I visited a maker of Wi-Fi camera modules that wants a finished product to sell them in: a two-wheeled camera robot for the home. Owners steer it by phone to look in on children, pets and parents, and to talk with them. The buyer would assemble and repair it on its own module line with hand tools, 50,000 a year.

It takes their module as it is: a 38 x 38 mm board with four 2.3 mm holes on a 34 mm square, lens tip 17 mm ahead, 5 V, 1.2 W. It also backs onto their existing dock: 5 V, 1.5 A, an infrared beacon, and two contacts 23 mm apart and 49 mm above the floor, which need 1 N together.

What they ask:
- At most 190 mm wide, 170 deep and 170 high, for the carton, and 900 g.
- At least 0.2 m/s, and a half turn on the spot within 2 s.
- It crosses rug edges and door strips of 3 mm.
- At 3 m the picture is centred 0.8 to 1.3 m up, on a seated face.
- Five hours' use at 3 W from a 3.7 V pack certified to IEC 62133, and a full charge within 8 hours.
- Children will twist the wheels and knock it onto its face. The drive must survive the first, and the robot must get up from the second unaided.
- Pet hair must not stop it.
- It answers a touch on head, belly or either shoulder. No screws show from the front.

Works cost should stay under 28 dollars without the module.

We have injection, blow and rubber moulding, die casting, presses, lathes, mills, wire and tube forming, welding, painting, plating, printing and board assembly. Suppliers cover motors, cells, bearings, fasteners, castings, textiles and packaging.

---

I start with what the wheels must do. At the 900 g limit, rolling drag of 5% is 0.44 N, and a start at 1 m/s² adds 0.9 N. The carton lets me use 107 mm wheels, so each needs 1.34 N x 0.0535 m / 2 = 0.036 N m. I rate them at 0.04 N m and keep a higher peak for rug edges. For knocks I take 20 g on whatever lies inside.

The camera could have its own tilt or neck motor, but the cost aim rules that out. The robot aims by turning on the spot, and the whole body leans back 18 degrees. The lens is 107 mm up, so at 3 m the picture is centred at 0.107 + 3 x tan 18° = 1.08 m.

**The third point on the floor**

Two wheels alone need balance control. That draws current even at rest, and the robot falls when the pack is empty. Four wheels scrub when it turns. I choose a caster 56 mm behind the axle with 7 mm of trail, hidden in a notch of the underside.

The caster must stay down, and the robot must get up from its chest, so the weight belongs behind the axle and low. The battery goes there, with two steel slugs of 18 x 20 mm (40 g each) in the tail. I budget 700 g, but my tally comes nearer 780 g, centred 17.7 mm behind the axle and 64 mm up. These are estimates until one is weighed, and I use the heavier figure. The caster is then held down by 0.78 x 9.81 x 0.0177 = 0.135 N m, of which the slugs give 0.044.

The big wheels help here too. The centre of mass lies only 11 mm above the axle, so the balance point is at atan(17.7/11) = 58 degrees. The chest should touch at about 43 degrees, which leaves 0.04 N m to roll the robot back. Nearly all of that comes from the slugs. On 60 mm wheels the same body would balance at 27 degrees, and would stay down from anywhere beyond.

Driving astern lifts the caster, so the motor bridges hold each wheel to 0.04 N m in reverse. Both together push with 0.08 / 0.0535 = 1.5 N. Drag takes 0.38, which leaves 1.1 for the dock's 1 N: to be tested, and if it falls short, that limit must rise.

**Drive, and the hand that forces it**

Bought metal gearmotors would spend too much of the 28 dollars. I use a brushed 130-size motor in a moulded gearbox: a single-start worm on 24 teeth, then 12:30 and 12:28, in all 140:1. At 6,250 rpm the wheel turns at 44.6 rpm, or 0.25 m/s. A stall torque of 2 mN m gives 0.002 x 140 x 0.43 = 0.12 N m. Spur gears alone would need more stages and would let the robot creep. At a lead angle of 5.7 degrees the worm, together with the motor's drag, should hold it without a brake.

The same worm makes a forced wheel dangerous. A hand with 20 N at the rim puts 1.07 N m on the output gear, which is 96 N at its 11.2 mm pitch radius. On the 12-tooth acetal pinion that is about 96 / (4.8 x 0.8 x 0.25) = 100 MPa, and the teeth break. So each hub carries a spring ring with two noses, which click over 48 notches in the wheel. I estimate the slip at 0.22 to 0.32 N m, well above motor stall. At 0.32 N m that pinion sees 30 MPa. The worm gear's nylon pinion sees about 40, which is close for moist nylon.

Nylon and acetal alternate along the train. The output gear is pressed over a knurl on a 4 mm steel shaft, which runs in two sintered bushes 23 mm apart. Each gearbox lies in the chassis between rubber and foam pads, under a screwed clamp. Against hair, a die-cut plate closes each wheel well and a lip on the hub laps over the gearbox's nose.

**A shell that shows no screws**

A left-right split would run a seam through the face. I part the body behind the shoulders and under the belly, and close it with six screws from behind. At 50,000 a year moulds pay, and ABS polishes well and bonds to the tyre's TPE. Walls are 2.4 mm. Behind the polished front, screw bosses are cored down to the wall so that the skin doesn't sink. For the same reason only the upper two holes of the camera board are screwed, and its lower edge lies on two thin ribs.

Chassis, gearbox halves, wheels, caps, clamps and strap are moulded in ABS too. Gears, hubs and the caster's fork, roller and socket are acetal or PA6. The tyre is shot into the finished wheel, so nobody stretches or glues it on. The visor is dark polycarbonate, heat-staked, and the microphone sits in a silicone boot. The wheel shaft is turned, milled and ground; the caster's stem and axle are cold-headed. Keepers, speaker retainer and charging strips are stamped, the slugs are sawn from bar, and plates, pads and mesh are die-cut.

**Power and leads**

Five hours at 3 W is 15 Wh. One 18650 cell of 3.5 Ah holds 13 Wh, so I buy a certified pack of two in parallel: 3.7 V x 4.4 Ah = 16.3 Wh. A 0.8 A charger fills it in 5.5 hours plus the taper, while the docked robot runs from the dock. The charging strips are 14 mm long, so the robot may arrive several millimetres off centre. Two infrared receivers, one each side of a baffle, steer it in.

Copper foils inside the shell sense touch. No lead crosses a moving joint. The front shell's 15 wires are tied to a post and run in one fold across the belly, so that shell can lie open beside the other. The eyes' plug is of a smaller series and can't be swapped with the speaker's or a motor's.

**Putting it together**

The rear shell takes the window, slugs, service board, caster and chassis. Then come the gearboxes, battery, strap and control board. The front shell is fitted out separately, plugged in with the battery last, and screwed on. Hubs, wheels, keepers and snap-on caps follow. A notch in the wheel's lip lets a screwdriver lift the cap. Changing the battery means taking out six shell screws, four at the control board and two at the strap. That is fair for the buyer's repair bench, but slow for an owner.

**Check against the brief**

- Size: met, 172 x 150 x 153 mm over the wheel caps, of 190 x 170 x 170.
- Mass: met by tally, about 780 g of 900; to be weighed.
- Speed: met by calculation at 3.7 V, 0.25 m/s on the level for the 0.2 asked; about 0.22 on a pack down to 3.3 V, to be tested.
- Half turn: met by calculation. 0.25 / 0.0775 is 185 degrees/s, so a little over 1 s; carpet to be tested.
- 3 mm edge, forwards: to be tested. Pulling the 20 mm caster roller up takes 2.6 N of the 4.5 N at stall, but with 5.1 N on the tyres it needs a friction of 0.5.
- 3 mm edge, astern: missed. A 2 mm edge needs 1.8 N and I allow 1.5, so about 1 mm is the limit. That is the price of keeping the caster down, and it stays open: before release the roller must grow, which helps forwards too, or the buyer must agree to the limit, and his answer isn't in. Until then rugs must be taken forwards. When anything but the dock stops it astern, the controller is therefore to roll the robot clear and turn it half round, so that the driver sees what lies there and can cross nose first.
- Picture height: met, 1.08 m, within 0.8 to 1.3.
- Module: met, 38 x 38 mm board, holes on 34 mm, lens 17 mm ahead, and 5 V x 0.3 A = 1.5 W for its 1.2.
- Dock: the strips are met in place, 23 mm apart and 49 mm up. They lie about 7 mm deep in the back, so whether the dock's contacts reach them is to be tested; if not, the strips must stand further out. Charger and robot draw 0.8 + 3 / 5 = 1.4 A of its 1.5, to be measured.
- Five hours: 5.4 on nominal capacity, a thin margin, which the stop at 3.3 V and ageing eat into; to be tested, with larger cells if it fails.
- Charge in 8 hours: to be tested.
- IEC 62133: to be confirmed by the pack's certificate.
- Forced wheels: to be tested, with the nylon pinion watched first. Before release its 2.5 mm mesh must get wider, or the slip lower.
- Getting up: to be tested where only the chest touches; missed after a harder knock. Thrown right over, the robot rests on chest and visor with its wheels off the floor, and should stay down. Before release its mass must come lower, or chest and head be reshaped, until it rolls back onto its wheels from there too; which of the two has to be worked out, and added weight has only 120 g left under the limit.
- Hair: to be tested.
- Touch zones: fitted; sensitivity to be tested.
- No screws from the front: met, the shell's enter from behind and the wheels' lie under caps.
- Hand tools: open. Heat stakes and press fits need a staking iron and a hand press; the buyer must be asked whether its line has them.
- 28 dollars: not costed, which must be done before release. Brushed motors, moulded gears and the fixed camera serve it.

Other weak spots are my own choices. There are no wheel encoders, so straight running depends on a stored trim. There are no cliff sensors, so the driver must watch for stairs, and a robot that drops down them can hit a child below. Before release it must get sensors that watch the floor ahead and astern and stop the motors in time, and they add to the works cost. Where they sit and how far out they look has to be worked out: from 0.25 m/s, slowing at 1 m/s², the robot still rolls 0.25² / 2 = 0.031 m. Standing, it tips forward on a 15 degree slope or at 2.7 m/s² of braking, and the controller therefore ramps at 1 m/s². The wheel caps' pull-off force is still to be measured. The model that follows has none of the changes due before release: it still has the mass, chest, head, roller and pinion described here, and it lacks the floor sensors.

design.py (build123d, millimetres) builds the pieces and their assembly, and ends with product, the parts list, where each made piece names the folder of its shop programs. Its other words: bodies: what moves as one, the first standing still; joins: how the copies of a body hold; joints: a tree, each at 0 in the pose drawn; flexible: thin and springy; couples: gears, screws, belts and cables; rolls: how it runs on the floor; cables: drawn only; order: each copy with the way it comes from, and how far; show: about six seconds of the product at work; along: threaded on before the wire is fixed; in_place: wound, tied or threaded where it sits; yearly: how many are made in a year; spec: the ratings, loads, sizes and flows of such a product; drives: what moves each axis; tools: tool points with their payload. Part 1 of 3:

FILE: design.py
"""Two-wheeled home camera robot: a moulded barrel between two driven wheels, with a caster behind."""
from functools import cache
from math import acos, asin, atan2, cos, degrees, pi, radians, sin, sqrt, tan

from build123d import *


# Shells, chassis and what they carry share one frame: origin in the middle of the axle, X along it,
# Y through the crown of the head, Z out of the chest. Their moulds open along Z.
LEAN = 18  # that frame leans back by this, and the camera looks up by it
DRAFT, LEAD_IN = 0.6, 0.3  # of bosses, ribs and inner walls; chamfer of seats
SIDES = (1, -1)  # the robot's left (+X) and right
SCREW, PILOT, CLEAR, BOSS, WELL = 2.6, 2.15, 2.9, 5.4, 5.5  # ST2.6 screw, its pilot, clearance hole, boss and head room
SMALL_SCREW, SMALL_PILOT, SMALL_CLEAR, SMALL_BOSS = 2, 1.7, 2.3, 4  # the same for ST2
RIB_T, DOWEL_D, DOWEL_HOLE, DOWEL_H = 1.1, 1.9, 2, 2.6  # ribs at their tip; moulded locating pins, their holes, and how far they enter

# Skin
WALL = 2.4
HALF_L = 82  # of the barrel
END_R, END_LOW = 53.5, 36  # its ends: radius, and depth below the axle
CHEST, SHOULDER, BELLY = 68, 84, 44.5  # its middle, from the axle
BACK = 82
WAIST = 14  # the widest line lies this far up
BELLY_SEAM, SEAM_RAMP = 12, 25  # the lower seam lies forward of the upper one; the parting steps inside the wheel arches
HEAD_R, HEAD_Y, NECK_BLEND = 53, 48.5, 10
UNDERSIDE = 12  # flat base above the floor
LIP, LIP_DEPTH, LIP_GAP = 2, 1.3, 0.15  # stepped lip: height, depth under the skin, play
ARCH_R, ARCH_X = 55, 70.3
ARCH_EDGE_AT, ARCH_EDGE = 120, [(ARCH_X, -7), (76, -3.6), (80, 1), (82.3, 7)]  # where the tyre leaves the chest: degrees round from the crown, and the edge as seen from there
SHELL_SCREWS = [(s * x, y, z) for x, y, z in ((37, 72, 14), (58, -32, 31), (22, -35, 29)) for s in SIDES]  # X, Y, and Z where the bosses meet
TUBE, TUBE_FLOOR, SHELL_BOSS = 8, 2, 5  # screw wells, and the bosses that face them

# Face and chest
VISOR_W, VISOR_H, VISOR_Y, VISOR_EGG = 55, 35.4, 81, 0.09  # it is a little wider above its middle
VISOR_T, VISOR_SUNK, VISOR_GAP = 1.5, 1, 0.15
VISOR_APEX = (0, 68, -5)  # the flanks of visor and seat run toward this point
PEGS, PEG_D, PEG_SEAT = [(s * 11, 75) for s in SIDES], 2.4, 38  # heat stakes
PEG_HEAD_D, PEG_HEAD_H = 4, 1
EYE_X, EYE_Y, EYE_TIP, LED_D, LED_H = 18, 83, 36.6, 3, 5.3
CAMERA_Y, LENS_TIP, LENS_D, DIMPLE_D = 36, 62, 5.5, 10
CHEST_Z, CHEST_SLOPE = 65, 19  # the skin at the camera
CAMERA_BOARD, CAMERA_HOLES, CAMERA_Z, REST_W = 38, 34, 45, 7
MIC_Y, MIC_HOLE = 52, 1.5
BOOT_D, BOOT_SEAT, BOOT_Z, BOOT_NOSE, BOOT_SLOPE = 8.8, 8.1, 48.5, 55, 32
KEY_W, KEY_H, KEY_R = 1.4, 2, 5.8  # clocks the microphone's boot
HARNESS_AT, HARNESS_TIP, HARNESS_TIE_Z, HARNESS_CORE = (-33, -22), 36, 39, 2.3  # the post that the front shell's leads are tied to
FOLD_X, FOLD_TOP, FOLD_LOW = 22, 28, 14  # their slack lies in one fold across the belly
GRILLE_Y, GRILLE_PITCH, GRILLE_HOLE, GRILLE_ROW, GRILLE_RINGS = -12.5, 2.4, 1, 6, 4
SPEAKER_EDGE, SPEAKER_Z, SPEAKER_EARS = 1.2, 49, 23.5  # thickness of its rim, and its place
RETAINER_T, RETAINER_BORE, MESH_T = 0.8, 32, 0.3
SPEAKER_PAD_BORE, SPEAKER_PAD_T, SPEAKER_PAD_ROOM = 31.4, 1.5, 1  # foam, squeezed by a third
DENT_AT, DENT_D, DENT_DEPTH = (-13.3, -62), 11, 0.5  # shallow dimple under the belly: angles along and round the barrel
FOIL_T = 0.12

# Speaker and microphone, as sold
SPEAKER_D = 36  # outside diameter
SPEAKER_H = 5.5  # depth over all
SPEAKER_RIM = 2.4  # width of the gasket on the rim
SPEAKER_RIM_H = 0.7  # gasket thickness
SPEAKER_TRAY = 3  # basket depth, rim to floor
SPEAKER_FLOOR = 29  # diameter of the basket's floor
SPEAKER_CUP = 16  # magnet cup diameter
SPEAKER_VENT = 3  # vents in the floor
ELECTRET_MIC_D = 6  # diameter of the can
ELECTRET_MIC_H = 2.7  # height of the can, without terminals and cloth (0.2)
ELECTRET_MIC_FELT = 4.4  # diameter of the dust cloth
ELECTRET_MIC_PORT = 0.8  # sound hole under the cloth
ELECTRET_MIC_PITCH = 2.2  # between the terminals
ELECTRET_MIC_PAD = 1.3  # solder pad
ELECTRET_MIC_PAD_T = 0.2  # how far the solder stands out behind
ELECTRET_MIC_PIN_D = 0.4  # pin diameter (a capsule without pins: within the solder)
ELECTRET_MIC_PIN_L = 0.2  # how far the pins stand out behind (without pins: the solder's height)

# Service panel in the back
PANEL_W, PANEL_H, PANEL_Y, PANEL_Z = 46, 28, 28, -73.5
WINDOW_W, WINDOW_H, WINDOW_R, WINDOW_T, WINDOW_Y = 26, 9, 2, 1, 36.5
RECEIVER_X, RECEIVER_Y = 5, 35.5  # the infrared receivers' lenses
PORT_FROM, PORT_TO, PORT_H = 5.8, 11.3, 6  # each looks through a port that is set outward: it sees 60 degrees of its own side and 11 of the other
STRIP_L, STRIP_W, STRIP_T, STRIP_X, STRIP_Y, STRIP_GAP = 14, 6, 0.5, 11.5, 19, 0.3
TAB_W, TAB_L, TAB_HOLE = 2, 2.6, 2.3  # the strips' solder tabs
SWITCH_AT, RESET_AT, RESET_HOLE = (-9, 27), (9, 27), 2
SWITCH_PINS, SWITCH_PEGS, SWITCH_HOLES = (-2, 0, 2), (-4.1, 4.1), (0.9, 1.5)
SERVICE_SCREWS, SERVICE_PINS = [(s * 18, 30) for s in SIDES], [(19, 39), (-20.5, 24)]

# Two steel slugs low in the tail keep the caster down against the drives' torque, and right the body from its chest
WEIGHT_D, WEIGHT_L, WEIGHT_Z, WEIGHT_SEAT, CUP_WALL = 18, 20, -67.5, 13, 1.2
WEIGHTS = [(s * 49, 4) for s in SIDES]

# Wheels; a wheel's z = 0 is the middle of its tyre
WHEEL_D, TRACK, TREAD_W, TYRE_T = 107, 155, 9, 3
GROOVES, GROOVE_W, GROOVE_DEPTH = 120, 1.1, 0.5
RING_R, RING_EDGE, FACE_Z = 52.9, 6.1, 8.5  # the dark outer flange, and the cap's face
CAP_D, CAP_T, CAP_GAP, CAP_SEAT = 84, 1.6, 0.6, 0.9  # the gap round it takes the vestige of its gate
RIM_T, WEB_Z, WEB_T, SPOKES = 2, -1.5, 2, 8
HUB_D, HUB_TOP, HUB_SEAT, HUB_PLAY, GUARD_R, GUARD_Z = 9.4, 3.6, 5.5, 0.1, 6.9, -10.5  # hub and hair guard
FLANGE_D, FLANGE_T, KEEPER_D, KEEPER_T = 40, 1.8, 16, 0.8  # the wheel lies between the hub's flange and a steel keeper, with HUB_PLAY
CLUTCH_R, CLUTCH_T, CLUTCH_FROM, CLUTCH_TO, BAR_W, CATCH_W = 28.5, 1.1, -5.7, -1.7, 6, 2.6  # the hub's spring ring, its cross bar and its noses
NOTCHES, NOTCH_TIP, NOTCH_ROOT, NOTCH_WALL, CLUTCH_LIFT = 48, 32, 33.1, 1.2, 0.85  # the wheel's ring of notches
HOOKS, HOOK_R, HOOK_W, HOOK_T, BARB = 4, 38, 6, 1.2, 0.6
PRY_W, PRY_GAP, PRY_DEPTH, PRY_ANGLE = 4, 1.3, 1, 225  # a notch in the lip lets a screwdriver under the cap

# Gearbox: its z is the axle, with z = 0 at the split, and its x points at the motor
SPLIT_X = 48.5
CASE_FROM, CASE_TO, CASE_W, CASE_WALL = -16.8, 63.8, 33.6, 1.7
CASE_DEPTH, CASE_H, COVER_DEPTH, COVER_H = 10.7, 12.5, 7.6, 9.6
NOSE_D, NOSE_Z = 11.6, 19.5
CASE_SCREWS, STANDOFFS = [(-10.7, -10.7), (18, 10.7), (48, -10.7)], [(s * 13, 0) for s in SIDES]  # the plate screws' heads stand under the hub's flange, where no rib passes
CASE_DOWELS, DOWEL_POST, PLATE_REST = [(-11.5, 11.5), (58, -11.5)], 4.2, (48, 0)
FINE, COARSE = 0.6, 0.8  # modules
WORM_TEETH, PINION_TEETH, MIDDLE_TEETH, OUTPUT_TEETH = 24, 12, 30, 28
RATIO = WORM_TEETH * MIDDLE_TEETH * OUTPUT_TEETH / PINION_TEETH**2  # 140
SHIFT, BACKLASH, END_PLAY = 0.25, 0.06, 0.2
MIDDLE_ANGLE, FIRST_ANGLE = -18, -5.5  # from the axle to the middle gear, and on to the worm gear
WORM_GEAR_W, FIRST_TOP, MIDDLE_Z, MIDDLE_W, OUTPUT_Z, OUTPUT_W = 3, 5, 2.2, 2.5, 5.2, 4.8
THRUST_D = 10.6  # the output gear runs against a ring of the case; outside it there is room for the vestige of its gate
WORM_D, WORM_L, WORM_HUB, WORM_THIN, WORM_Z = 6, 9.5, 1.8, 0.08, 2  # it starts WORM_Z from the motor's front
WORM_GAP, WORM_CHAMFER, WORM_VENT = 0.05, 1.2, 1.2  # the gap, added to the centre distance, brings this mesh's backlash to 0.09
PIN_D, PIN_L, PIN_PLAY, FIRST_PIN_TOP, MIDDLE_PIN_TOP = 2, 18, 0.15, 11.2, 12.2
SHAFT_D, SHAFT_FLAT, SHAFT_FROM, SHAFT_TO, FLAT_L = 3.95, 3.5, -9.4, 31.4, 9.8  # the wheel seat: 4 mm D-shaft
SHAFT_BAR, SHAFT_CHAMFER, KNURL_FROM, KNURL_TO = 4.1, 0.3, 4, 9.5
FUNNEL_L = 1  # leads the knurl into the output gear's seat
TAP_D, TAP_PITCH, TAP_DRILL, SHAFT_TAP = 2, 0.4, 1.6, 6.5  # M2
BUSH_BORE, BUSH_D, BUSH_L, BUSH_FLANGE, BUSH_FLANGE_T, BUSH_SEAT = 4, 8, 8, 12, 2, 4  # sintered bushes
GRIP, CRUSH_RIBS, CRUSH_R = 0.1, 8, 0.8  # interference on knurls and ribs
MOTOR_X, MOTOR_D, MOTOR_FLATS, MOTOR_L, MOTOR_BOSS, MOTOR_SHAFT_L, MOTOR_TABS = 37, 20.1, 15.1, 25, 6.1, 9, 6.6  # size 130 can
MOTOR_STALL, MOTOR_RPM, EFFICIENCY = 0.002, 6250, 0.43  # N m and rpm under way, on 3.7 V behind the bridge; of the whole train
MOTOR_WINDOW = (17, 3.2)  # for its rear bearing and terminals
PLATE_T, PLATE_GAP, PLATE_HOLE, PLATE_SCREW_HOLE = 1.5, 0.8, 17.8, 3

# Chassis
BED_Z, BED_T, BED_FROM, BED_TO, BED_HALF = -18, 2, -23, 66, 68
LEGS, LEG_Z = [(s * 29, y) for s in SIDES for y in (-17, 58)], -43
SPIGOT, SPIGOT_PLAY, GUSSET_SLOPE = 1.5, 0.2, 0.4  # the shell's posts enter the legs; both have gussets
ROOT_R = 0.9  # where its walls meet the bed
CRADLE_T, CRADLE_H, CRADLE_END_H, POST_D, POST_CORE, POST_NUT = 1.5, 3.8, 12, 5.6, 3, 9
CLAMP_Y, CLAMP_SPAN, CLAMP_T = 20, 16, 2.2
PAD_W, PAD_L, PAD_T, PAD_R, PAD_YS = 16, 8, 1.2, 2, (-8, 55)  # rubber under both ends of each gearbox
CLAMP_PAD_L, CLAMP_PAD_T, CLAMP_PAD_ROOM = 20, 3, 2  # foam, squeezed by a third
CELL_D, PACK_L, POCKET_WALL = 18.8, 69, 1.8  # two sleeved 18650 cells
FOAM_L, FOAM_T, FOAM_ROOM = 16, 6, 4  # on the battery, squeezed by a third
STRAP_SPAN, STRAP_W, STRAP_T, STRAP_BOSS_Z = 31, 14, 2, -27
SLOT_Y, SLOT_W, SLOT_H = 56, 20, 7  # passes the service lead's plug
TIE_POST_Y, TIE_POST_D, TIE_POST_TOP, TIE_Z, TIE_BUNDLE = 62.5, 4, -4, -8, 7

# Boards
BOARD_T, PIN_HOLE, WIRE_HOLE, BOARD_DOWEL = 1.6, 0.75, 0.8, 2.1
CONTROL_SIZE, CONTROL_HOLES, CONTROL_Z, CONTROL_PINS = 62, 53, -11, [(27.5, -19), (-27.5, 19)]
PH, ZH = 2, 1.5  # two series of JST plugs, by their pitch; the eyes' lead has the smaller, so that it cannot be swapped with the speaker's or a motor's
SERIES = {PH: (1.9, 4.5, 6, 8), ZH: (1.5, 3.5, 4.5, 5.6)}  # a socket's length beyond its ways, its depth and height, and the top of its plug
SOCKETS = {"battery": (3, 23, -3, PH), "left motor": (2, 17, 24, PH), "right motor": (2, -17, 24, PH), "service": (7, 0, 26.5, PH), "camera": (7, 6, -26, PH),
           "speaker": (2, -16, -26, PH), "eyes": (2, -22, 14, ZH), "touch": (4, -22, 6, PH)}  # ways, place on the board, series
EYE_BOARD, EYE_BOARD_Z, EYE_SCREW_X, EYE_WIRES, LED_PITCH, LED_HOLE = (44, 9), 22, 7, 2, 2.54, 0.8
SERVICE_BOARD, SERVICE_Y, SERVICE_Z, SERVICE_WIRES_Y = (46, 31), 30, -66, 42.5

# Caster, with heights above the floor
CASTER_Y, TRAIL, ROLLER_D, ROLLER_W = 56, 7, 20, 10
NOTCH_R, NOTCH_TOP = 19.5, 33
CROWN_Z, CROWN_T, CROWN_FROM, CROWN_TO, FORK_TOP, FORK_GAP, CHEEK_T = 21.6, 2.6, -5.5, 11.5, 26.5, 10.8, 2.6
STEM_D, STEM_HEAD_D, STEM_HEAD_H, STEM_TOP, SWIVEL_BOSS = 4, 6.5, 1.3, 39, 8.6
AXLE_D, AXLE_HEAD_D, AXLE_HEAD_H = 3, 5, 1
SOCKET_NECK, SOCKET_FLANGE, SOCKET_FLANGE_T = 10, 14, 1.8
WASHER_D, WASHER_T = 16, 1.2  # penny washer M4
CLIP_GROOVE, CLIP_T, GROOVE_H = 3.2, 0.6, 0.7  # DIN 6799

# Sizes that follow
TYRE_SEAT = WHEEL_D / 2 - TYRE_T
CATCH_Z = WEB_Z + 0.1 - FACE_Z  # where the barbs begin, from the cap's face
SEAT_END = SPLIT_X + SHAFT_TO - TRACK / 2  # the shaft's end, in the wheel
HUB_END = SEAT_END - FLAT_L + 0.3
RETAINER_Z = SPEAKER_Z - SPEAKER_EDGE - SPEAKER_PAD_ROOM
INNER_BUSH_Z = BUSH_L - BUSH_FLANGE_T - COVER_H
STRIP_H = SERVICE_Z - PANEL_Z
AXLE_SEAT, AXLE_HALF = AXLE_D - GRIP, FORK_GAP / 2 + CHEEK_T + 0.05
MIDDLE_AT = Vector(COARSE * (PINION_TEETH + OUTPUT_TEETH) / 2, 0).rotate(Axis.Z, MIDDLE_ANGLE)
FIRST_AT = MIDDLE_AT + Vector(FINE * (PINION_TEETH + MIDDLE_TEETH) / 2, 0).rotate(Axis.Z, FIRST_ANGLE)
MOTOR_Y = FIRST_AT.Y + (FINE * WORM_TEETH + WORM_D) / 2 + WORM_GAP
WORM_LEAD = pi * FINE
GEAR_PINS = [(tuple(FIRST_AT), FIRST_PIN_TOP), (tuple(MIDDLE_AT), MIDDLE_PIN_TOP)]
PLATE_Z = NOSE_Z + 0.2
GEAR_TOP = OUTPUT_Z + OUTPUT_W
SHAFT_GROOVE = INNER_BUSH_Z + BUSH_FLANGE_T + END_PLAY  # its E-clip holds the shaft both ways: inward on the inner bush, outward through the gear on the case's thrust ring
GEAR_STOP = SHAFT_GROOVE + CLIP_T  # the output gear is pressed home against that clip, from the wheel's end
BOX_IN, BOX_OUT = SPLIT_X - COVER_H - 0.2, SPLIT_X + CASE_H + 0.2  # the cradle's inside
POSTS = [(BOX_OUT + 3.25, CLAMP_Y), (BOX_IN - 3.25, CLAMP_Y - CLAMP_SPAN), (BOX_IN - 3.25, CLAMP_Y + CLAMP_SPAN)]
CLAMP_Z = CASE_W / 2 + CLAMP_PAD_ROOM
KEEP_Z = WEIGHT_Z + WEIGHT_L + 0.4
POCKET_Z = BED_Z - FOAM_ROOM - 2 * CELL_D
STRAP_SCREWS = [(0, CLAMP_Y + s * STRAP_SPAN / 2) for s in SIDES]
CONTROL_SCREWS = [(i * CONTROL_HOLES / 2, j * CONTROL_HOLES / 2) for i in SIDES for j in SIDES]
CAMERA_SCREWS, CAMERA_RESTS = ([(i * CAMERA_HOLES / 2, j * CAMERA_HOLES / 2) for i in SIDES] for j in SIDES)
STRIP_TABS = [(s * STRIP_X + e * (STRIP_L - STRIP_T) / 2, STRIP_Y) for s in SIDES for e in SIDES]
CLIP_Z = NOTCH_TOP + WALL + WASHER_T + 0.3
BODY = Location((0, 0, WHEEL_D / 2), (90 - LEAN, 0, 0))
UPRIGHT = BODY.inverse()  # the floor's frame, seen from the shells
UP, DOWN = (Align.CENTER, Align.CENTER, Align.MIN), (Align.CENTER, Align.CENTER, Align.MAX)


# ---------------------------------------------------------------- shared features
def taper(at, d, tip, root):
    """A drafted boss or core pin along Z: d across at its tip, and wider toward its root."""
    length = abs(root - tip)
    return Solid.make_cone(d / 2, d / 2 + length * tan(radians(DRAFT)), length, Plane((at[0], at[1], tip), z_dir=(0, 0, root - tip)))


def cored(at, d, mouth, end):
    """A drafted hole along Z: d across at its mouth, and narrower toward its end."""
    return taper(at, d - 2 * abs(end - mouth) * tan(radians(DRAFT)), end, mouth)


def lead_in(at, d, mouth, end):
    """The chamfer at the mouth of a bore along Z."""
    return Solid.make_cone(d / 2 + LEAD_IN, d / 2 - LEAD_IN, 2 * LEAD_IN, Plane((at[0], at[1], mouth), z_dir=(0, 0, end - mouth)))


def dowel(at, tip, root):
    """A moulded locating pin along +Z, with a chamfered tip."""
    return Pos(*at) * turned((0, root), (DOWEL_D / 2 + (tip - root - 0.6) * tan(radians(DRAFT)), root), (DOWEL_D / 2, tip - 0.6), (DOWEL_D / 2 - LEAD_IN, tip), (0, tip))


def gusset(at, angle, length, tip, root):
    """A rib through a post along Z, turned by angle: so long at its tip, and spreading toward its root."""
    height = abs(root - tip)
    with BuildPart() as rib:
        for z, size in ((tip, (length, RIB_T)), (root, (length + 2 * height * GUSSET_SLOPE, RIB_T + 2 * height * tan(radians(DRAFT))))):
            with BuildSketch(Plane((at[0], at[1], z))):
                Rectangle(*size, rotation=angle)
        loft(ruled=True)
    return rib.part


def rod(at, d, start, end):
    """A plain cylinder along Z."""
    return Solid.make_cylinder(d / 2, abs(end - start), Plane((at[0], at[1], min(start, end))))


def ribbed(d, end, mouth):
    """A seat along Z for a bush d across: clear and drafted all round, but for the straight crush ribs that grip it."""
    with BuildPart() as seat:
        add(taper((0, 0), d + 0.2, end, mouth))
        with BuildSketch(Plane.XY.offset(min(end, mouth))):
            with PolarLocations((d - GRIP) / 2 + CRUSH_R, CRUSH_RIBS, start_angle=180 / CRUSH_RIBS):
                Circle(CRUSH_R)
        extrude(amount=abs(mouth - end), mode=Mode.SUBTRACT)
    return seat.part


def block(at, w, h, r, tip, root, draft=DRAFT, edge=0):
    """A drafted block along Z with round corners: w by h at its tip, whose edge may be rounded, and wider toward its root."""
    grow = abs(root - tip) * tan(radians(draft))
    with BuildPart() as body:
        for z, more in ((tip, 0), (root, grow)):
            with BuildSketch(Plane((at[0], at[1], z))):
                RectangleRounded(w + 2 * more, h + 2 * more, r + more) if r else Rectangle(w + 2 * more, h + 2 * more)
        loft(ruled=True)
        if edge:
            fillet(body.edges().filter_by_position(Axis.Z, tip - 0.01, tip + 0.01), edge)
    return body.part


def turned(*outline):
    """A solid of revolution about Z from its half section (r, z)."""
    with BuildPart() as body:
        with BuildSketch(Plane.XZ):
            Polygon(*outline, align=None)
        revolve(axis=Axis.Z)
    return body.part


def clip_groove(z):
    """The groove for a DIN 6799 clip of size 3.2, from z upward."""
    return turned((CLIP_GROOVE / 2, z), (CLIP_GROOVE, z), (CLIP_GROOVE, z + GROOVE_H), (CLIP_GROOVE / 2, z + GROOVE_H))


# ---------------------------------------------------------------- skin
def skin_point(along, around, depth=0):
    """A point of the barrel, depth under its surface. along: -90 to 90 from end to end; around: 0 at the chest, 90 at the top."""
    full, c, s = cos(radians(along)), cos(radians(around)), sin(radians(around))
    front, back, top, low = (end - depth / 2 + (middle - end - depth / 2) * full for end, middle in ((END_R, CHEST), (END_R, BACK), (END_R, SHOULDER), (END_LOW, BELLY)))
    waist, under = WAIST * full, ((1 - s) / 2) ** 4  # the underside is flatter than the rest
    return Vector((HALF_L - depth) * sin(radians(along)), waist + (top - waist) * s + (top - 2 * waist - low) * under, c * (front + back + (front - back) * c) / 2 + BELLY_SEAM * under)


def dome(radius):
    """A ball about the head's centre."""
    return Solid.make_sphere(radius, Plane((0, HEAD_Y, 0), x_dir=(0, -1, 0), z_dir=(1, 0, 0)))


@cache
def skin(depth):
    """Barrel and head as one solid, depth under the outside."""
    with BuildPart() as body:
        add(Solid.make_loft([Wire([Edge.make_spline([skin_point(along, around, depth) for around in range(-90, 270, 15)], periodic=True, parameters=list(range(25)))]) for along in range(-90, 91, 10)]))
        add(dome(HEAD_R - depth))
        if not depth:
            fillet(body.faces().filter_by(GeomType.SPHERE).edges(), NECK_BLEND)
    return body.part


@cache
def back_skin(depth):
    """The skin with its flat base, the caster's notch and the service panel."""
    with BuildPart() as notch:
        for z, r in ((0, NOTCH_R + 1.5), (NOTCH_TOP + depth, NOTCH_R)):
            with BuildSketch(Plane((0, CASTER_Y, z))):
                with BuildLine():
                    bow = CenterArc((0, 0), r + depth, 184, 172)
                    Polyline(bow @ 1, bow @ 1 + (bow % 1) * 40, bow @ 0 - (bow % 0) * 40, bow @ 0)
                make_face()
        loft(ruled=True)
        fillet(notch.edges().group_by(Axis.Z)[-1].sort_by(Axis.Y)[:-1], WALL / 2 + depth)
    with BuildPart() as body:
        add(skin(depth))
        with Locations(UPRIGHT * Pos(0, 0, UNDERSIDE + depth)):
            Box(300, 300, 30, align=DOWN, mode=Mode.SUBTRACT)
        add(UPRIGHT * notch.part, mode=Mode.SUBTRACT)
        if depth == WALL:  # the inside corner where the notch's walls meet the shell
            fillet(body.edges(Select.NEW), WALL / 2)
        add(block((0, PANEL_Y), PANEL_W + 2 * depth, PANEL_H + 2 * depth, 4 + depth, PANEL_Z + depth, -BACK - 5, draft=5, edge=WALL / 2 + depth), mode=Mode.SUBTRACT)
    return body.part


def behind(shift=0):  # the seam runs over the back of head and shoulders, where the mould parts
    """All that lies behind the shells' parting, moved forward by shift."""
    with BuildPart() as room:
        with BuildSketch(Plane.YZ):
            Polygon((150, shift), (0, shift), (-SEAM_RAMP, BELLY_SEAM + shift), (-150, BELLY_SEAM + shift), (-150, -150), (150, -150), align=None)
        extrude(amount=150, both=True)
    return room.part


def arches():
    """The room of both wheels; its floor is a flat cone, which drafts the slots in the belly."""
    well = turned((0, ARCH_X - 2), (ARCH_R, ARCH_X), (ARCH_R, 150), (0, 150))
    return [Rot(0, s * 90, 0) * Rot(0, 0, -90) * well for s in SIDES]


def arch_edges():  # a feather edge would not fill
    """Under the chest the skin runs out flat over each tyre: these cuts end it in a land of 0.5."""
    with BuildPart() as cut:
        with BuildSketch(Plane((0, 0, 0), x_dir=(1, 0, 0), z_dir=Vector(0, 1, 0).rotate(Axis.X, ARCH_EDGE_AT)).offset(ARCH_R - 10)):
            with BuildLine():
                Spline(ARCH_EDGE)
                Polyline(ARCH_EDGE[-1], (120, ARCH_EDGE[-1][1]), (120, -20), (ARCH_X, -20), ARCH_EDGE[0])
            make_face()
        extrude(amount=13)
    return [cut.part, cut.part.mirror(Plane.YZ)]


def visor_cone(more):
    """The visor's outline on the head, more wider all round, drawn out to a cone."""
    outline = []
    for angle in map(radians, range(-90, 270, 15)):
        x, y = (VISOR_W / 2 + more) * cos(angle) * (1 + VISOR_EGG * sin(angle)), VISOR_Y + (VISOR_H / 2 + more * (1 - 0.6 * max(sin(angle), 0) ** 2)) * sin(angle)
        outline.append(Vector(x, y, sqrt(HEAD_R**2 - x**2 - (y - HEAD_Y) ** 2)) - VISOR_APEX)
    return Solid.make_loft([Wire([Edge.make_spline([ray * (reach / ray.Z) + VISOR_APEX for ray in outline], periodic=True, parameters=list(range(25)))]) for reach in (10, 65)], ruled=True)


def grille_holes():
    """Four rings, each two straight rows joined by half circles."""
    half, holes = (GRILLE_ROW - 1) * GRILLE_PITCH / 2, []
    for ring in range(GRILLE_RINGS):
        r, steps = (ring + 0.5) * GRILLE_PITCH, 2 + 3 * ring
        for s in SIDES:
            holes += [(k * GRILLE_PITCH - half, GRILLE_Y + s * r) for k in range(GRILLE_ROW)]
            holes += [(s * (half + r * sin(k * pi / steps)), GRILLE_Y + r * cos(k * pi / steps)) for k in range(1, steps)]
    return holes


def make_front_shell():
    eyes, eye_screws = [(s * EYE_X, EYE_Y) for s in SIDES], [(s * EYE_SCREW_X, EYE_Y) for s in SIDES]
    camera_screws, ears = [(x, CAMERA_Y + y) for x, y in CAMERA_SCREWS], [(s * SPEAKER_EARS, GRILLE_Y) for s in SIDES]
    pilots = [*(((x, y), PILOT, z) for x, y, z in SHELL_SCREWS), (HARNESS_AT, HARNESS_CORE, HARNESS_TIP),
              *((at, SMALL_PILOT, z) for spots, z in ((camera_screws, CAMERA_Z), (eye_screws, EYE_BOARD_Z), (ears, RETAINER_Z)) for at in spots)]
    far = CHEST + 5
    with BuildPart() as inside:
        add(taper((0, GRILLE_Y), SPEAKER_D, SPEAKER_Z + MESH_T, far))  # speaker ring, with four lugs that centre the rim
        for angle in (45, 135):
            add(Pos(0, GRILLE_Y) * Rot(0, 0, angle) * block((0, 0), SPEAKER_D + 3.4, 1.2, 0, SPEAKER_Z - SPEAKER_EDGE + 0.1, far))
        add([rod((0, GRILLE_Y), SPEAKER_D + 0.3, 0, SPEAKER_Z + MESH_T), taper((0, GRILLE_Y), SPEAKER_D - 3.4, far, SPEAKER_Z)], mode=Mode.SUBTRACT)
        add([taper(at, SMALL_BOSS, RETAINER_Z, far) for at in ears])
        for s in SIDES:  # two lugs clock the camera's board about its lens
            add(block((s * (CAMERA_BOARD / 2 + 0.4), CAMERA_Y + CAMERA_HOLES / 2), 2.2, RIB_T, 0, CAMERA_Z - DOWEL_H, far))
        add(block((0, CAMERA_Y), CAMERA_BOARD + 0.3, CAMERA_BOARD + 4, 0, CAMERA_Z, CAMERA_Z - 3, draft=8), mode=Mode.SUBTRACT)
        add([taper(at, SMALL_BOSS, CAMERA_Z, far) for at in camera_screws])
        add([block((x, CAMERA_Y + y), REST_W, RIB_T, 0, CAMERA_Z, far) for x, y in CAMERA_RESTS])  # its lower edge lies on two thin ribs, which leave no mark on the chest
        add(taper((0, CAMERA_Y), LENS_D + 4, LENS_TIP - 1.4, far))
        add(taper((0, MIC_Y), BOOT_SEAT + 2.5, BOOT_Z + 0.5, far))
        add([taper((0, MIC_Y), BOOT_SEAT, BOOT_NOSE + 6, BOOT_Z), lead_in((0, MIC_Y), BOOT_SEAT + 0.4, BOOT_Z + 0.5, far)], mode=Mode.SUBTRACT)
        add(block((BOOT_SEAT / 2, MIC_Y), 4, KEY_W + 0.2, 0, BOOT_Z + KEY_H + 0.3, BOOT_Z, draft=3), mode=Mode.SUBTRACT)
        add([taper(at, LED_D + 2.6, EYE_BOARD_Z + 3, far) for at in eyes])  # light baffles
        add([taper(at, SMALL_BOSS, EYE_BOARD_Z, far) for at in eye_screws])
        add([taper(at, PEG_HEAD_D + 1.6, PEG_SEAT, far) for at in PEGS])
        add([taper((x, y), SHELL_BOSS, z, far) for x, y, z in SHELL_SCREWS] + [taper(HARNESS_AT, TIE_POST_D, HARNESS_TIP, far)])
        for at, d, mouth in pilots:  # each is cored right down to the wall, so that the polished face doesn't sink
            add([cored(at, d, mouth, far), lead_in(at, d, mouth, far)], mode=Mode.SUBTRACT)
        add(skin(LIP_DEPTH), mode=Mode.INTERSECT)
    with BuildPart() as dimple:
        with BuildSketch(Plane((0, CAMERA_Y, LENS_TIP))):
            Circle(LENS_D / 2 + 0.3)
        with BuildSketch(Plane((0, CAMERA_Y, CHEST_Z + 0.3), x_dir=(1, 0, 0), z_dir=(0, sin(radians(CHEST_SLOPE)), cos(radians(CHEST_SLOPE))))):
            Circle(DIMPLE_D / 2)
        loft(ruled=True)
    dent, dent_r = skin_point(*DENT_AT), DENT_D**2 / (8 * DENT_DEPTH)
    out = (skin_point(DENT_AT[0], DENT_AT[1] + 1) - dent).cross(dent - skin_point(DENT_AT[0] + 1, DENT_AT[1])).normalized()
    with BuildPart() as shell:
        add(skin(0))
        add(behind(), mode=Mode.SUBTRACT)
        add(skin(LIP_DEPTH - LIP_GAP) & behind(LIP + 2 * LIP_GAP), mode=Mode.SUBTRACT)  # rebate for the rear shell's lip
        add(skin(WALL), mode=Mode.SUBTRACT)
        add(arches(), mode=Mode.SUBTRACT)
        add(arch_edges(), mode=Mode.SUBTRACT)
        add(inside.part)
        add(visor_cone(VISOR_GAP) - dome(HEAD_R - VISOR_SUNK), mode=Mode.SUBTRACT)
        add(dimple.part, mode=Mode.SUBTRACT)
        add(Solid.make_sphere(dent_r, Plane(dent + out * (dent_r - DENT_DEPTH))), mode=Mode.SUBTRACT)
        add([rod((0, CAMERA_Y), LENS_D + 0.3, CAMERA_Z, LENS_TIP + 0.2), rod((0, MIC_Y), MIC_HOLE, BOOT_Z, far)], mode=Mode.SUBTRACT)
        add([rod(at, GRILLE_HOLE, SPEAKER_Z, far) for at in grille_holes()], mode=Mode.SUBTRACT)
        add([taper(at, LED_D + 0.3, EYE_TIP + 3, EYE_BOARD_Z) for at in eyes] + [taper(at, PEG_D + 0.2, PEG_SEAT, far) for at in PEGS], mode=Mode.SUBTRACT)
        add([lead_in(at, LED_D + 0.8, EYE_BOARD_Z + 3, far) for at in eyes] + [lead_in((0, CAMERA_Y), LENS_D + 0.5, LENS_TIP - 1.4, far)], mode=Mode.SUBTRACT)
    return shell.part


def make_rear_shell():
    far, inner = -BACK - 5, PANEL_Z + WALL
    with BuildPart() as inside:
        add([taper((x, y), TUBE, z, far) for x, y, z in SHELL_SCREWS])
        for at in LEGS:  # the chassis' posts, each braced four ways
            add([taper(at, BOSS, LEG_Z, far), *(gusset(at, angle, TUBE, LEG_Z - SPIGOT - 0.3, PANEL_Z) for angle in (0, 90))])
            add([cored(at, PILOT, LEG_Z, far), lead_in(at, PILOT, LEG_Z, far)], mode=Mode.SUBTRACT)
        for at in WEIGHTS:  # a cup with crush ribs, and a cross in its floor to stop on
            mouth = WEIGHT_Z + WEIGHT_SEAT
            add(taper(at, WEIGHT_D + 0.5 + 2 * CUP_WALL, mouth, far))
            add([Pos(*at) * ribbed(WEIGHT_D, WEIGHT_Z, mouth), lead_in(at, WEIGHT_D + 0.2, mouth, far), cored(at, WEIGHT_D - 1, WEIGHT_Z, far)], mode=Mode.SUBTRACT)
            add([block(at, *size, 0, WEIGHT_Z, far) for size in ((WEIGHT_D, RIB_T), (RIB_T, WEIGHT_D))])
        add([taper(at, SMALL_BOSS, SERVICE_Z, PANEL_Z) for at in SERVICE_SCREWS] + [dowel(at, SERVICE_Z + DOWEL_H, PANEL_Z) for at in SERVICE_PINS])
        add(taper(RESET_AT, SMALL_BOSS, SERVICE_Z - 2.2, PANEL_Z))  # guides a pin onto the reset button
        add(block((0, WINDOW_Y), 1.2, WINDOW_H, 0, SERVICE_Z - 0.5, PANEL_Z))  # baffle between the infrared receivers
        add(back_skin(LIP_DEPTH), mode=Mode.INTERSECT)
    with BuildPart() as shell:
        add(back_skin(0) & behind())
        add(back_skin(LIP_DEPTH) & behind(LIP))
        add(back_skin(WALL), mode=Mode.SUBTRACT)
        add(arches(), mode=Mode.SUBTRACT)
        add(inside.part)
        add([taper((x, y), WELL, z - TUBE_FLOOR, far) for x, y, z in SHELL_SCREWS] + [rod((x, y), CLEAR, z - 3, z) for x, y, z in SHELL_SCREWS], mode=Mode.SUBTRACT)
        add([cored(at, SMALL_PILOT, SERVICE_Z, inner - 1.1) for at in SERVICE_SCREWS], mode=Mode.SUBTRACT)
        with Locations(UPRIGHT * Pos(0, CASTER_Y, NOTCH_TOP)):
            Box(SOCKET_NECK, SOCKET_NECK, 4 * WALL, mode=Mode.SUBTRACT)
        add(block((0, WINDOW_Y), WINDOW_W + 0.3, WINDOW_H + 0.3, WINDOW_R + 0.15, PANEL_Z + WINDOW_T, PANEL_Z - 1), mode=Mode.SUBTRACT)
        add([block((s * (PORT_FROM + PORT_TO) / 2, WINDOW_Y), PORT_TO - PORT_FROM, PORT_H, 1, inner + 0.5, PANEL_Z) for s in SIDES], mode=Mode.SUBTRACT)
        add(block(SWITCH_AT, 5.2, 2.6, 0.5, inner + 0.5, PANEL_Z - 1), mode=Mode.SUBTRACT)
        add([block((s * STRIP_X, STRIP_Y), STRIP_L + 2 * STRIP_GAP, STRIP_W + 2 * STRIP_GAP, 0.5, inner + 0.5, PANEL_Z - 1) for s in SIDES], mode=Mode.SUBTRACT)
        add(rod(RESET_AT, RESET_HOLE, PANEL_Z - 1, SERVICE_Z), mode=Mode.SUBTRACT)
    return shell.part


def make_tail_weight():
    with BuildPart() as weight:
        Cylinder(WEIGHT_D / 2, WEIGHT_L, align=UP)
    return weight.part


def make_visor(staked=True):
    inner = HEAD_R - VISOR_SUNK
    with BuildPart() as pegs:
        tail = PEG_SEAT - PEG_HEAD_H * (1 if staked else (PEG_HEAD_D / PEG_D) ** 2)
        add([cored(at, PEG_D, PEG_SEAT, tail) for at in PEGS] + [taper(at, PEG_D, PEG_SEAT, HEAD_R) for at in PEGS])
        add(dome(inner + VISOR_T / 2), mode=Mode.INTERSECT)
        if staked:
            add([rod(at, PEG_HEAD_D, PEG_SEAT - PEG_HEAD_H, PEG_SEAT) for at in PEGS])
    with BuildPart() as visor:
        add(dome(inner + VISOR_T))
        add(visor_cone(0), mode=Mode.INTERSECT)
        add(dome(inner), mode=Mode.SUBTRACT)
        add(pegs.part)
        add([taper((s * EYE_X, EYE_Y), LED_D + 0.2, EYE_TIP + 3, EYE_BOARD_Z) for s in SIDES], mode=Mode.SUBTRACT)  # the lamps end in its face
    return visor.part


def make_window():  # passes infrared only
    with BuildPart() as window:
        with BuildSketch():
            RectangleRounded(WINDOW_W, WINDOW_H, WINDOW_R)
        extrude(amount=WINDOW_T)
    return window.part


def make_charging_strip():  # a bridge that stands on the service board and looks out through the panel
    with BuildPart() as strip:
        with BuildSketch(Plane.XZ):
            with BuildLine():
                half = (STRIP_L - STRIP_T) / 2
                FilletPolyline((-half, STRIP_H), (-half, -STRIP_T / 2), (half, -STRIP_T / 2), (half, STRIP_H), radius=1.5 * STRIP_T)
            trace(line_width=STRIP_T)
        extrude(amount=STRIP_W / 2, both=True)
        with Locations(*[(s * half, 0, STRIP_H) for s in SIDES]):
            Box(STRIP_T, TAB_W, TAB_L, align=UP)
    return strip.part


def make_mic_boot():  # its nose leans like the chest, and a key lets it in one way only
    with BuildPart() as boot:
        Cylinder(BOOT_D / 2, 12, align=UP)
        Box(KEY_R, KEY_W, KEY_H, align=(Align.MIN, Align.CENTER, Align.MIN))
        split(bisect_by=Plane((0, 0, BOOT_NOSE - BOOT_Z), z_dir=(0, sin(radians(BOOT_SLOPE)), cos(radians(BOOT_SLOPE)))), keep=Keep.BOTTOM)
        Cylinder(ELECTRET_MIC_D / 2 - 0.1, ELECTRET_MIC_H, align=UP, mode=Mode.SUBTRACT)
        Cylinder(ELECTRET_MIC_FELT / 2 + 0.2, 12, align=UP, mode=Mode.SUBTRACT)
    return boot.part


def make_speaker_mesh():  # keeps dust off the cone
    with BuildPart() as mesh:
        Cylinder(SPEAKER_D / 2 - 0.2, MESH_T, align=UP)
    return mesh.part


def make_speaker_pad():  # presses on the back of the speaker's rim, so that it cannot rattle
    with BuildPart() as pad:
        Cylinder(SPEAKER_D / 2 + 1, SPEAKER_PAD_T, align=UP)
        Hole(SPEAKER_PAD_BORE / 2)
    return pad.part


def make_speaker_retainer():
    with BuildPart() as ring:
        with BuildSketch() as flat:
            Circle(SPEAKER_D / 2 + 1)
            SlotCenterToCenter(2 * SPEAKER_EARS, 7)
            fillet(flat.vertices().filter_by(lambda v: abs(v.X) < SPEAKER_EARS - 1 and abs(v.Y) > 1), 2)
            Circle(RETAINER_BORE / 2, mode=Mode.SUBTRACT)
            with GridLocations(2 * SPEAKER_EARS, 0, 2, 1):
                Circle(SMALL_CLEAR / 2, mode=Mode.SUBTRACT)
        extrude(amount=RETAINER_T)
    return ring.part


# ---------------------------------------------------------------- wheels
def notched_ring():
    """The inside of the wheel's ring of notches, from the web to its mouth; the first notch lies on +x."""
    with BuildPart() as room:
        for z in (WEB_Z, CLUTCH_FROM):
            more = (CLUTCH_TO - z) * tan(radians(DRAFT))
            with BuildSketch(Plane.XY.offset(z)):
                Polygon(*[Vector((NOTCH_TIP if k % 2 else NOTCH_ROOT) + more, 0).rotate(Axis.Z, k * 180 / NOTCHES) for k in range(2 * NOTCHES)], align=None)
        loft(ruled=True)
        add(lead_in((0, 0), 2 * (NOTCH_TIP + LEAD_IN - 0.05), CLUTCH_FROM, WEB_Z))
    return room.part


def pry_notch(more=0):
    """The notch in the wheel's lip, more larger all round."""
    outer, floor = CAP_D / 2 + PRY_GAP, FACE_Z - CAP_T - PRY_DEPTH
    return Rot(0, 0, PRY_ANGLE) * block((outer - 2, 0), 4 + 2 * more, PRY_W + 2 * more, 0, floor - more, FACE_Z + 1)


def make_wheel():
    side, recess, rim, ledge, web_top = TREAD_W / 2, CAP_D / 2 + CAP_GAP, TYRE_SEAT - RIM_T, FACE_Z - CAP_T, WEB_Z + WEB_T
    back, boss_top, dish = -side - 1.2, HUB_TOP - HUB_PLAY, CAP_D / 2 - CAP_SEAT
    heel, dish_foot, channel = (dish + 1.7, WEB_Z), (dish - 0.2, web_top), [(dish + 1.9, side + 1.1), (rim - 0.2, side + 0.2)]
    with BuildPart() as wheel:
        with BuildSketch(Plane.XZ) as section:
            Polygon((0, WEB_Z), heel, *channel, (rim, back), (TYRE_SEAT + 1.1, back), (TYRE_SEAT + 1.1, -side - 0.1), (TYRE_SEAT, -side),
                    (TYRE_SEAT, side), (RING_R, side + 0.1), (RING_R, RING_EDGE), (recess + 0.3, FACE_Z - 0.2), (recess, FACE_Z - 0.2), (recess, ledge), (dish, ledge), dish_foot, (0, web_top), align=None)
            fillet(section.vertices().group_by(Axis.X)[-1].sort_by(Axis.Y)[-1], 1.2)
            for corners, radius in (([dish_foot, *channel], WEB_T / 2), ([heel], 1.5 * WEB_T)):  # where its walls meet
                fillet([section.vertices().sort_by_distance(corner)[0] for corner in corners], radius)
        revolve(axis=Axis.Z)
        for k in range(SPOKES):  # ribs on the inner side
            start = NOTCH_ROOT + NOTCH_WALL / 2
            add(Rot(0, 0, (k + 0.5) * 360 / SPOKES) * block(((start + rim + 0.8) / 2, 0), rim + 0.8 - start, 1.2, 0, back + 0.6, WEB_Z + 0.5))
            add(Rot(0, 0, (k + 0.5) * 360 / SPOKES) * block(((dish + rim + 1) / 2, 0), rim + 0.6 - dish, 1.2, 0, back + 0.6, side + 1.5))
        add([taper((0, 0), 2 * GUARD_R, boss_top, web_top), taper((0, 0), 2 * (NOTCH_ROOT + NOTCH_WALL), CLUTCH_FROM, WEB_Z) - notched_ring()])
        add([taper((0, 0), HUB_D + HUB_PLAY, boss_top, WEB_Z), lead_in((0, 0), HUB_D + 2 * HUB_PLAY, WEB_Z, boss_top)], mode=Mode.SUBTRACT)
        add(Rot(0, 0, PRY_ANGLE) * block((CAP_D / 2 + PRY_GAP + 0.2, 0), 2.6, PRY_W + 2.4, 0, side, side + 1.5))  # backs the notch
        add(pry_notch(), mode=Mode.SUBTRACT)
        with PolarLocations(HOOK_R + 0.1, HOOKS):  # windows for the cap's hooks
            Box(HOOK_T + BARB + 0.8, HOOK_W + 0.6, 4 * WEB_T, align=(Align.MAX, Align.CENTER, Align.CENTER), mode=Mode.SUBTRACT)
    return wheel.part


def make_wheel_hub():
    """Its flange holds the wheel square. Two noses on a spring ring drive the wheel, and click over at 0.22 to 0.32 N m when a hand forces it;
    the ring then sways out by 1.4, and has 2.9 of room."""
    tip, root = Vector(NOTCH_TIP, 0).rotate(Axis.Z, 180 / NOTCHES), Vector(NOTCH_ROOT, 0)
    nose = root + (tip - root) * ((NOTCH_ROOT - NOTCH_TIP - CLUTCH_LIFT) / (NOTCH_ROOT - tip.X))
    shoulder, under = root + (tip - root) * (CATCH_W / 2 / tip.Y), WEB_Z - FLANGE_T
    with BuildPart() as bore:  # a push fit on the D-shaft, drafted toward its mouth
        add([rod((0, 0), SHAFT_D + 0.04, SEAT_END - HUB_SEAT, SEAT_END), taper((0, 0), SHAFT_D + 0.04, SEAT_END - HUB_SEAT, HUB_END)])
        split(bisect_by=Plane.YZ.offset(SHAFT_FLAT - SHAFT_D / 2 + 0.02), keep=Keep.BOTTOM)
    with BuildPart() as hub:
        with BuildSketch(Plane.XY.offset(CLUTCH_FROM)):
            Circle(CLUTCH_R + CLUTCH_T / 2)
            Polygon(*[(s * p.X, s * t * p.Y) for s in SIDES for p, t in ((shoulder, -1), (nose, -1), (nose, 1), (shoulder, 1))], align=None)
            Circle(CLUTCH_R - CLUTCH_T / 2, mode=Mode.SUBTRACT)
        extrude(amount=CLUTCH_TO - CLUTCH_FROM)
        with BuildSketch(Plane.XY.offset(under)):
            Rectangle(BAR_W, 2 * CLUTCH_R)
        extrude(amount=CLUTCH_TO - under)
        add([rod((0, 0), FLANGE_D, under, WEB_Z), taper((0, 0), HUB_D, HUB_TOP, WEB_Z), taper((0, 0), HUB_D, HUB_END, under)])
        chamfer(hub.edges().group_by(Axis.Z)[-1], LEAD_IN)
        add(turned((GUARD_R - 0.1, under), (GUARD_R, GUARD_Z), (GUARD_R + RIB_T, GUARD_Z), (GUARD_R + RIB_T + 0.1, under)))  # hair guard
        add(bore.part, mode=Mode.SUBTRACT)
        add([rod((0, 0), SMALL_CLEAR, 0, HUB_TOP), lead_in((0, 0), SHAFT_D + 0.05, HUB_END, HUB_TOP)], mode=Mode.SUBTRACT)
    return hub.part


def make_wheel_keeper():
    with BuildPart() as keeper:
        Cylinder(KEEPER_D / 2, KEEPER_T, align=UP)
        Hole(SMALL_CLEAR / 2)
    return keeper.part


def make_tyre():  # ribbed across its tread, and moulded into the wheel's groove
    side = TREAD_W / 2
    with BuildPart() as tyre:
        with BuildSketch():
            Circle(WHEEL_D / 2)
            with PolarLocations(WHEEL_D / 2, GROOVES, start_angle=180 / GROOVES):
                Rectangle(2 * GROOVE_DEPTH, GROOVE_W, mode=Mode.SUBTRACT)
        extrude(amount=side + 0.1, both=True)
        add(turned((0, -side - 0.1), (TYRE_SEAT + 1.1, -side - 0.1), (TYRE_SEAT, -side), (TYRE_SEAT, side), (RING_R, side + 0.1), (0, side + 0.1)), mode=Mode.SUBTRACT)
    return tyre.part


def make_wheel_cap():  # its face is z = 0
    crest, end = CATCH_Z - BARB, CATCH_Z - BARB - 2.3
    with BuildPart() as hook:  # its barb is ramped both ways, so that the cap can be prised off
        with BuildSketch(Plane.XZ):
            Polygon((HOOK_R, -CAP_T), (HOOK_R, CATCH_Z), (HOOK_R + BARB, crest), (HOOK_R + BARB, crest - 0.3), (HOOK_R - 0.3, end), (HOOK_R - HOOK_T + 0.1, end), (HOOK_R - HOOK_T - 0.1, -CAP_T), align=None)
        extrude(amount=HOOK_W / 2, both=True)
        add(block((0, 0), CAP_D, HOOK_W - 0.3, 0, end - 0.5, 0), mode=Mode.INTERSECT)
    with BuildPart() as cap:
        Cylinder(CAP_D / 2, CAP_T, align=DOWN)
        fillet(cap.edges().group_by(Axis.Z)[-1], 0.4)
        with PolarLocations(0, HOOKS):
            add(hook.part)
    return cap.part

# ---------------------------------------------------------------- gearbox
def gear_outline(module, teeth, shift=0):
    """Involute teeth of 20 degrees, the first on +x."""
    pitch, pressure = module * teeth / 2, radians(20)
    base, root, tip = pitch * cos(pressure), pitch - (1.25 - shift) * module, pitch + (0.95 + shift) * module
    half = (module * (pi / 2 + 2 * shift * tan(pressure)) - BACKLASH) / (2 * pitch) + tan(pressure) - pressure

    def flank(r, tooth, side):
        roll = acos(min(base / r, 1))
        return Vector(r, 0).rotate(Axis.Z, degrees(2 * pi * tooth / teeth + side * (half - tan(roll) + roll)))

    low, edges = max(base, root), []
    for k in range(teeth):
        edges += [Edge.make_three_point_arc(*(flank(r, k, side) for r in (low, (low + tip) / 2, tip))) for side in SIDES]
        edges += [Edge.make_line(flank(tip, k, -1), flank(tip, k, 1)), Edge.make_line(flank(root, k, 1), flank(root, k + 1, -1))]
        if base > root:
            edges += [Edge.make_line(flank(root, k, side), flank(base, k, side)) for side in SIDES]
    return Face(Wire(edges))


def make_worm_gear():
    with BuildPart() as gear:
        extrude(Pos(0, 0, -WORM_GEAR_W / 2) * gear_outline(FINE, WORM_TEETH), WORM_GEAR_W, dir=(0, 0, 1))
        extrude(gear_outline(FINE, PINION_TEETH, SHIFT), FIRST_TOP, dir=(0, 0, 1))
        Hole((PIN_D + PIN_PLAY) / 2)
    return gear.part


def make_middle_gear():
    with BuildPart() as gear:
        extrude(Pos(0, 0, MIDDLE_Z) * gear_outline(FINE, MIDDLE_TEETH, -SHIFT), MIDDLE_W, dir=(0, 0, 1))
        extrude(Pos(0, 0, MIDDLE_Z + MIDDLE_W) * gear_outline(COARSE, PINION_TEETH, SHIFT), OUTPUT_Z + OUTPUT_W - MIDDLE_Z - MIDDLE_W, dir=(0, 0, 1))
        add(rod((0, 0), PIN_D + PIN_PLAY, 0, CASE_H), mode=Mode.SUBTRACT)
    return gear.part


def make_output_gear():
    seat, clear, mouth = SHAFT_BAR - GRIP, SHAFT_BAR + 0.1, KNURL_FROM - FUNNEL_L
    with BuildPart() as gear:
        extrude(Pos(0, 0, OUTPUT_Z) * gear_outline(COARSE, OUTPUT_TEETH, -SHIFT), OUTPUT_W, dir=(0, 0, 1))
        add(taper((0, 0), 16, OUTPUT_Z + OUTPUT_W / 2, OUTPUT_Z), mode=Mode.SUBTRACT)  # cored to a web
        add(taper((0, 0), BUSH_D - 0.4, GEAR_STOP, GEAR_TOP - 1))
        add([rod((0, 0), seat, KNURL_FROM, CASE_H), taper((0, 0), clear, mouth, -COVER_H)], mode=Mode.SUBTRACT)  # its seat slips over the journal
        add([turned((0, mouth), (clear / 2, mouth), (seat / 2, KNURL_FROM), (0, KNURL_FROM)), lead_in((0, 0), clear, GEAR_STOP, GEAR_TOP)], mode=Mode.SUBTRACT)
    return gear.part


def make_worm():  # z = 0 is its end at the motor; it is pressed on until the shaft's end meets the step in its bore, and a post in the cover keeps it from walking off
    root, tip, slope = WORM_D / 2 - 1.25 * FINE, WORM_D / 2 + FINE, tan(radians(20))
    half = [(WORM_LEAD / 2 + WORM_THIN) / 2 + (r - WORM_D / 2) * slope for r in (root, tip + 0.1)]
    with BuildPart() as groove:
        with BuildSketch(Plane.XZ):
            Polygon((root, -half[0]), (tip + 0.1, -half[1]), (tip + 0.1, half[1]), (root, half[0]), align=None)
        sweep(path=Edge.make_helix(WORM_LEAD, WORM_LEAD, WORM_D / 2), is_frenet=True)
    with BuildPart() as worm:
        add(Rot(0, 0, 45) * rod((0, 0), 2 * tip, WORM_HUB, WORM_HUB + WORM_L))
        chamfer(worm.edges().filter_by(GeomType.CIRCLE), WORM_CHAMFER)
        for k in range(7):
            add(Pos(0, 0, k * WORM_LEAD) * groove.part, mode=Mode.SUBTRACT)
        add(rod((0, 0), 2 * root - 0.1, 0, WORM_HUB))
        add([rod((0, 0), PIN_D - 0.06, 0, MOTOR_SHAFT_L - WORM_Z), lead_in((0, 0), PIN_D - 0.06, 0, WORM_L), taper((0, 0), WORM_VENT, MOTOR_SHAFT_L - WORM_Z, WORM_HUB + WORM_L)], mode=Mode.SUBTRACT)
    return worm.part


def case_block(inset, tip, root, edge=0):
    """The gearbox's outline, inset at the split and drafted toward tip."""
    less = inset + abs(tip - root) * tan(radians(DRAFT))
    return block(((CASE_FROM + CASE_TO) / 2, 0), CASE_TO - CASE_FROM - 2 * less, CASE_W - 2 * less, 4 - less, tip, root, edge=edge)


def case_half(depth, height):
    """What case and cover share: a tray with screw bosses and the motor's cradle. It lies toward depth from the split."""
    front = MOTOR_X - 0.1
    with BuildPart() as ribs:
        add(block((front - 0.7, MOTOR_Y + 3.3), 1.2, 16.6, 0, 0, depth))
        add([block((MOTOR_X + x, MOTOR_Y - 0.3), 1.2, MOTOR_D + 3, 0, 0, depth) for x in (4, 17)])
        with BuildSketch(Plane.YZ.offset(MOTOR_X)):
            with Locations((MOTOR_Y, 0)):
                Circle(MOTOR_D / 2 + 0.05)
                Rectangle(MOTOR_D + 1, 2 * COVER_DEPTH, mode=Mode.INTERSECT)
        extrude(amount=MOTOR_L, mode=Mode.SUBTRACT)
        with Locations((front, MOTOR_Y, 0)):
            Cylinder(MOTOR_BOSS / 2 + 0.05, 4, rotation=(0, 90, 0), mode=Mode.SUBTRACT)
    with BuildPart() as half:
        add(case_block(0, height, 0, edge=1.2))
        add(case_block(CASE_WALL, depth, 0, edge=0.6), mode=Mode.SUBTRACT)
        add(ribs.part)
        add([taper(at, BOSS, 0, depth) for at in CASE_SCREWS] + [taper(at, DOWEL_POST, 0, depth) for at in CASE_DOWELS])
        add(block((CASE_TO, MOTOR_Y), 2 * CASE_WALL + 1, MOTOR_WINDOW[0], 0, MOTOR_WINDOW[1] * depth / abs(depth), 0, draft=3), mode=Mode.SUBTRACT)
    return half.part


def make_gear_case():
    with BuildPart() as case:
        add(case_half(CASE_DEPTH, CASE_H))
        add([taper((0, 0), NOSE_D, NOSE_Z, CASE_H), taper((0, 0), THRUST_D, GEAR_TOP + END_PLAY, CASE_DEPTH)])
        add([taper(at, BOSS, PLATE_Z, CASE_H - 1) for at in STANDOFFS] + [block(PLATE_REST, RIB_T, CASE_W / 2, 0, PLATE_Z, CASE_H - 1)])
        add([taper(tuple(FIRST_AT), 5, FIRST_TOP + END_PLAY, CASE_DEPTH), taper(tuple(MIDDLE_AT), 5, OUTPUT_Z + OUTPUT_W + END_PLAY, CASE_DEPTH)])
        add(taper(tuple(MIDDLE_AT), 4.4, MIDDLE_PIN_TOP + 1.3, CASE_H))  # deepens the seat of the middle gear's pin
        add([ribbed(BUSH_D, NOSE_Z - BUSH_SEAT, NOSE_Z), taper((0, 0), BUSH_D + 0.3, NOSE_Z - BUSH_SEAT, GEAR_TOP)], mode=Mode.SUBTRACT)
        add(lead_in((0, 0), BUSH_D, NOSE_Z, 0), mode=Mode.SUBTRACT)
        add([taper(at, PIN_D + 0.02, top + 0.4, 0) for at, top in GEAR_PINS] + [cored(at, DOWEL_HOLE + 0.05, 0, CASE_DEPTH) for at in CASE_DOWELS], mode=Mode.SUBTRACT)
        add([lead_in(tuple(at), PIN_D + 0.2, z + END_PLAY, CASE_H) for at, z in ((FIRST_AT, FIRST_TOP), (MIDDLE_AT, OUTPUT_Z + OUTPUT_W))], mode=Mode.SUBTRACT)
        add([lead_in(at, DOWEL_HOLE, 0, CASE_H) for at in CASE_DOWELS], mode=Mode.SUBTRACT)
        add([cored(at, PILOT, 0, CASE_DEPTH) for at in CASE_SCREWS] + [cored(at, PILOT, PLATE_Z, CASE_H - 0.5) for at in STANDOFFS], mode=Mode.SUBTRACT)
    return case.part


def make_gear_cover():
    with BuildPart() as cover:
        add(case_half(-COVER_DEPTH, -COVER_H))
        add([taper(tuple(FIRST_AT), 5, -WORM_GEAR_W / 2 - END_PLAY, -COVER_DEPTH), taper(tuple(MIDDLE_AT), 5, MIDDLE_Z - END_PLAY, -COVER_DEPTH)])
        add(taper((MOTOR_X - WORM_Z - WORM_HUB - WORM_L - 2, MOTOR_Y), 3, 0, -COVER_DEPTH))  # the worm's stop
        add([taper((0, 0), NOSE_D, INNER_BUSH_Z, -COVER_DEPTH), *(dowel(at, DOWEL_H, 0) for at in CASE_DOWELS)])
        add([ribbed(BUSH_D, -COVER_H, INNER_BUSH_Z), lead_in((0, 0), BUSH_D, INNER_BUSH_Z, -COVER_H)], mode=Mode.SUBTRACT)
        add([taper(at, PIN_D + 0.02, top - PIN_L, CASE_DEPTH) for at, top in GEAR_PINS], mode=Mode.SUBTRACT)
        add([lead_in(tuple(at), PIN_D + 0.2, z - END_PLAY, -COVER_H) for at, z in ((FIRST_AT, -WORM_GEAR_W / 2), (MIDDLE_AT, MIDDLE_Z))], mode=Mode.SUBTRACT)
        add([taper(at, CLEAR - 0.1, -COVER_H, 0) for at in CASE_SCREWS], mode=Mode.SUBTRACT)
    return cover.part


def make_wheel_shaft():  # knurled where the output gear sits, and grooved for the clip that stops it
    with BuildPart() as shaft:
        add(rod((0, 0), SHAFT_D, SHAFT_FROM, SHAFT_TO))
        chamfer(shaft.edges().filter_by(GeomType.CIRCLE), SHAFT_CHAMFER)
        add(rod((0, 0), SHAFT_BAR, KNURL_FROM, KNURL_TO))
        add(clip_groove(SHAFT_GROOVE), mode=Mode.SUBTRACT)
        with Locations((SHAFT_FLAT - SHAFT_D / 2, 0, SHAFT_TO - FLAT_L)):
            Box(SHAFT_D, SHAFT_D, FLAT_L, align=(Align.MIN, Align.CENTER, Align.MIN), mode=Mode.SUBTRACT)
        end = SHAFT_TO - SHAFT_TAP
        add([rod((0, 0), TAP_D, end, SHAFT_TO), turned((0, end), (TAP_DRILL / 2, end), (TAP_DRILL / 2, end - 1.5), (0, end - 2))], mode=Mode.SUBTRACT)
    return shaft.part


def well_plate_outline():
    """The inside of the skin at the wheel well, as (Y, Z), cut straight above the flat base."""
    depth = WALL + PLATE_GAP
    along = degrees(asin((SPLIT_X + PLATE_Z + PLATE_T) / (HALF_L - depth)))
    with BuildSketch() as outline:
        with BuildLine():
            Spline([(p.Y, p.Z) for p in (skin_point(along, around, depth) for around in range(-90, 270, 15))], periodic=True)
        make_face()
        with Locations(Rot(0, 0, LEAN) * Pos(UNDERSIDE + depth - WHEEL_D / 2, 0)):
            Rectangle(40, 200, align=(Align.MAX, Align.CENTER), mode=Mode.SUBTRACT)
    return outline.sketch
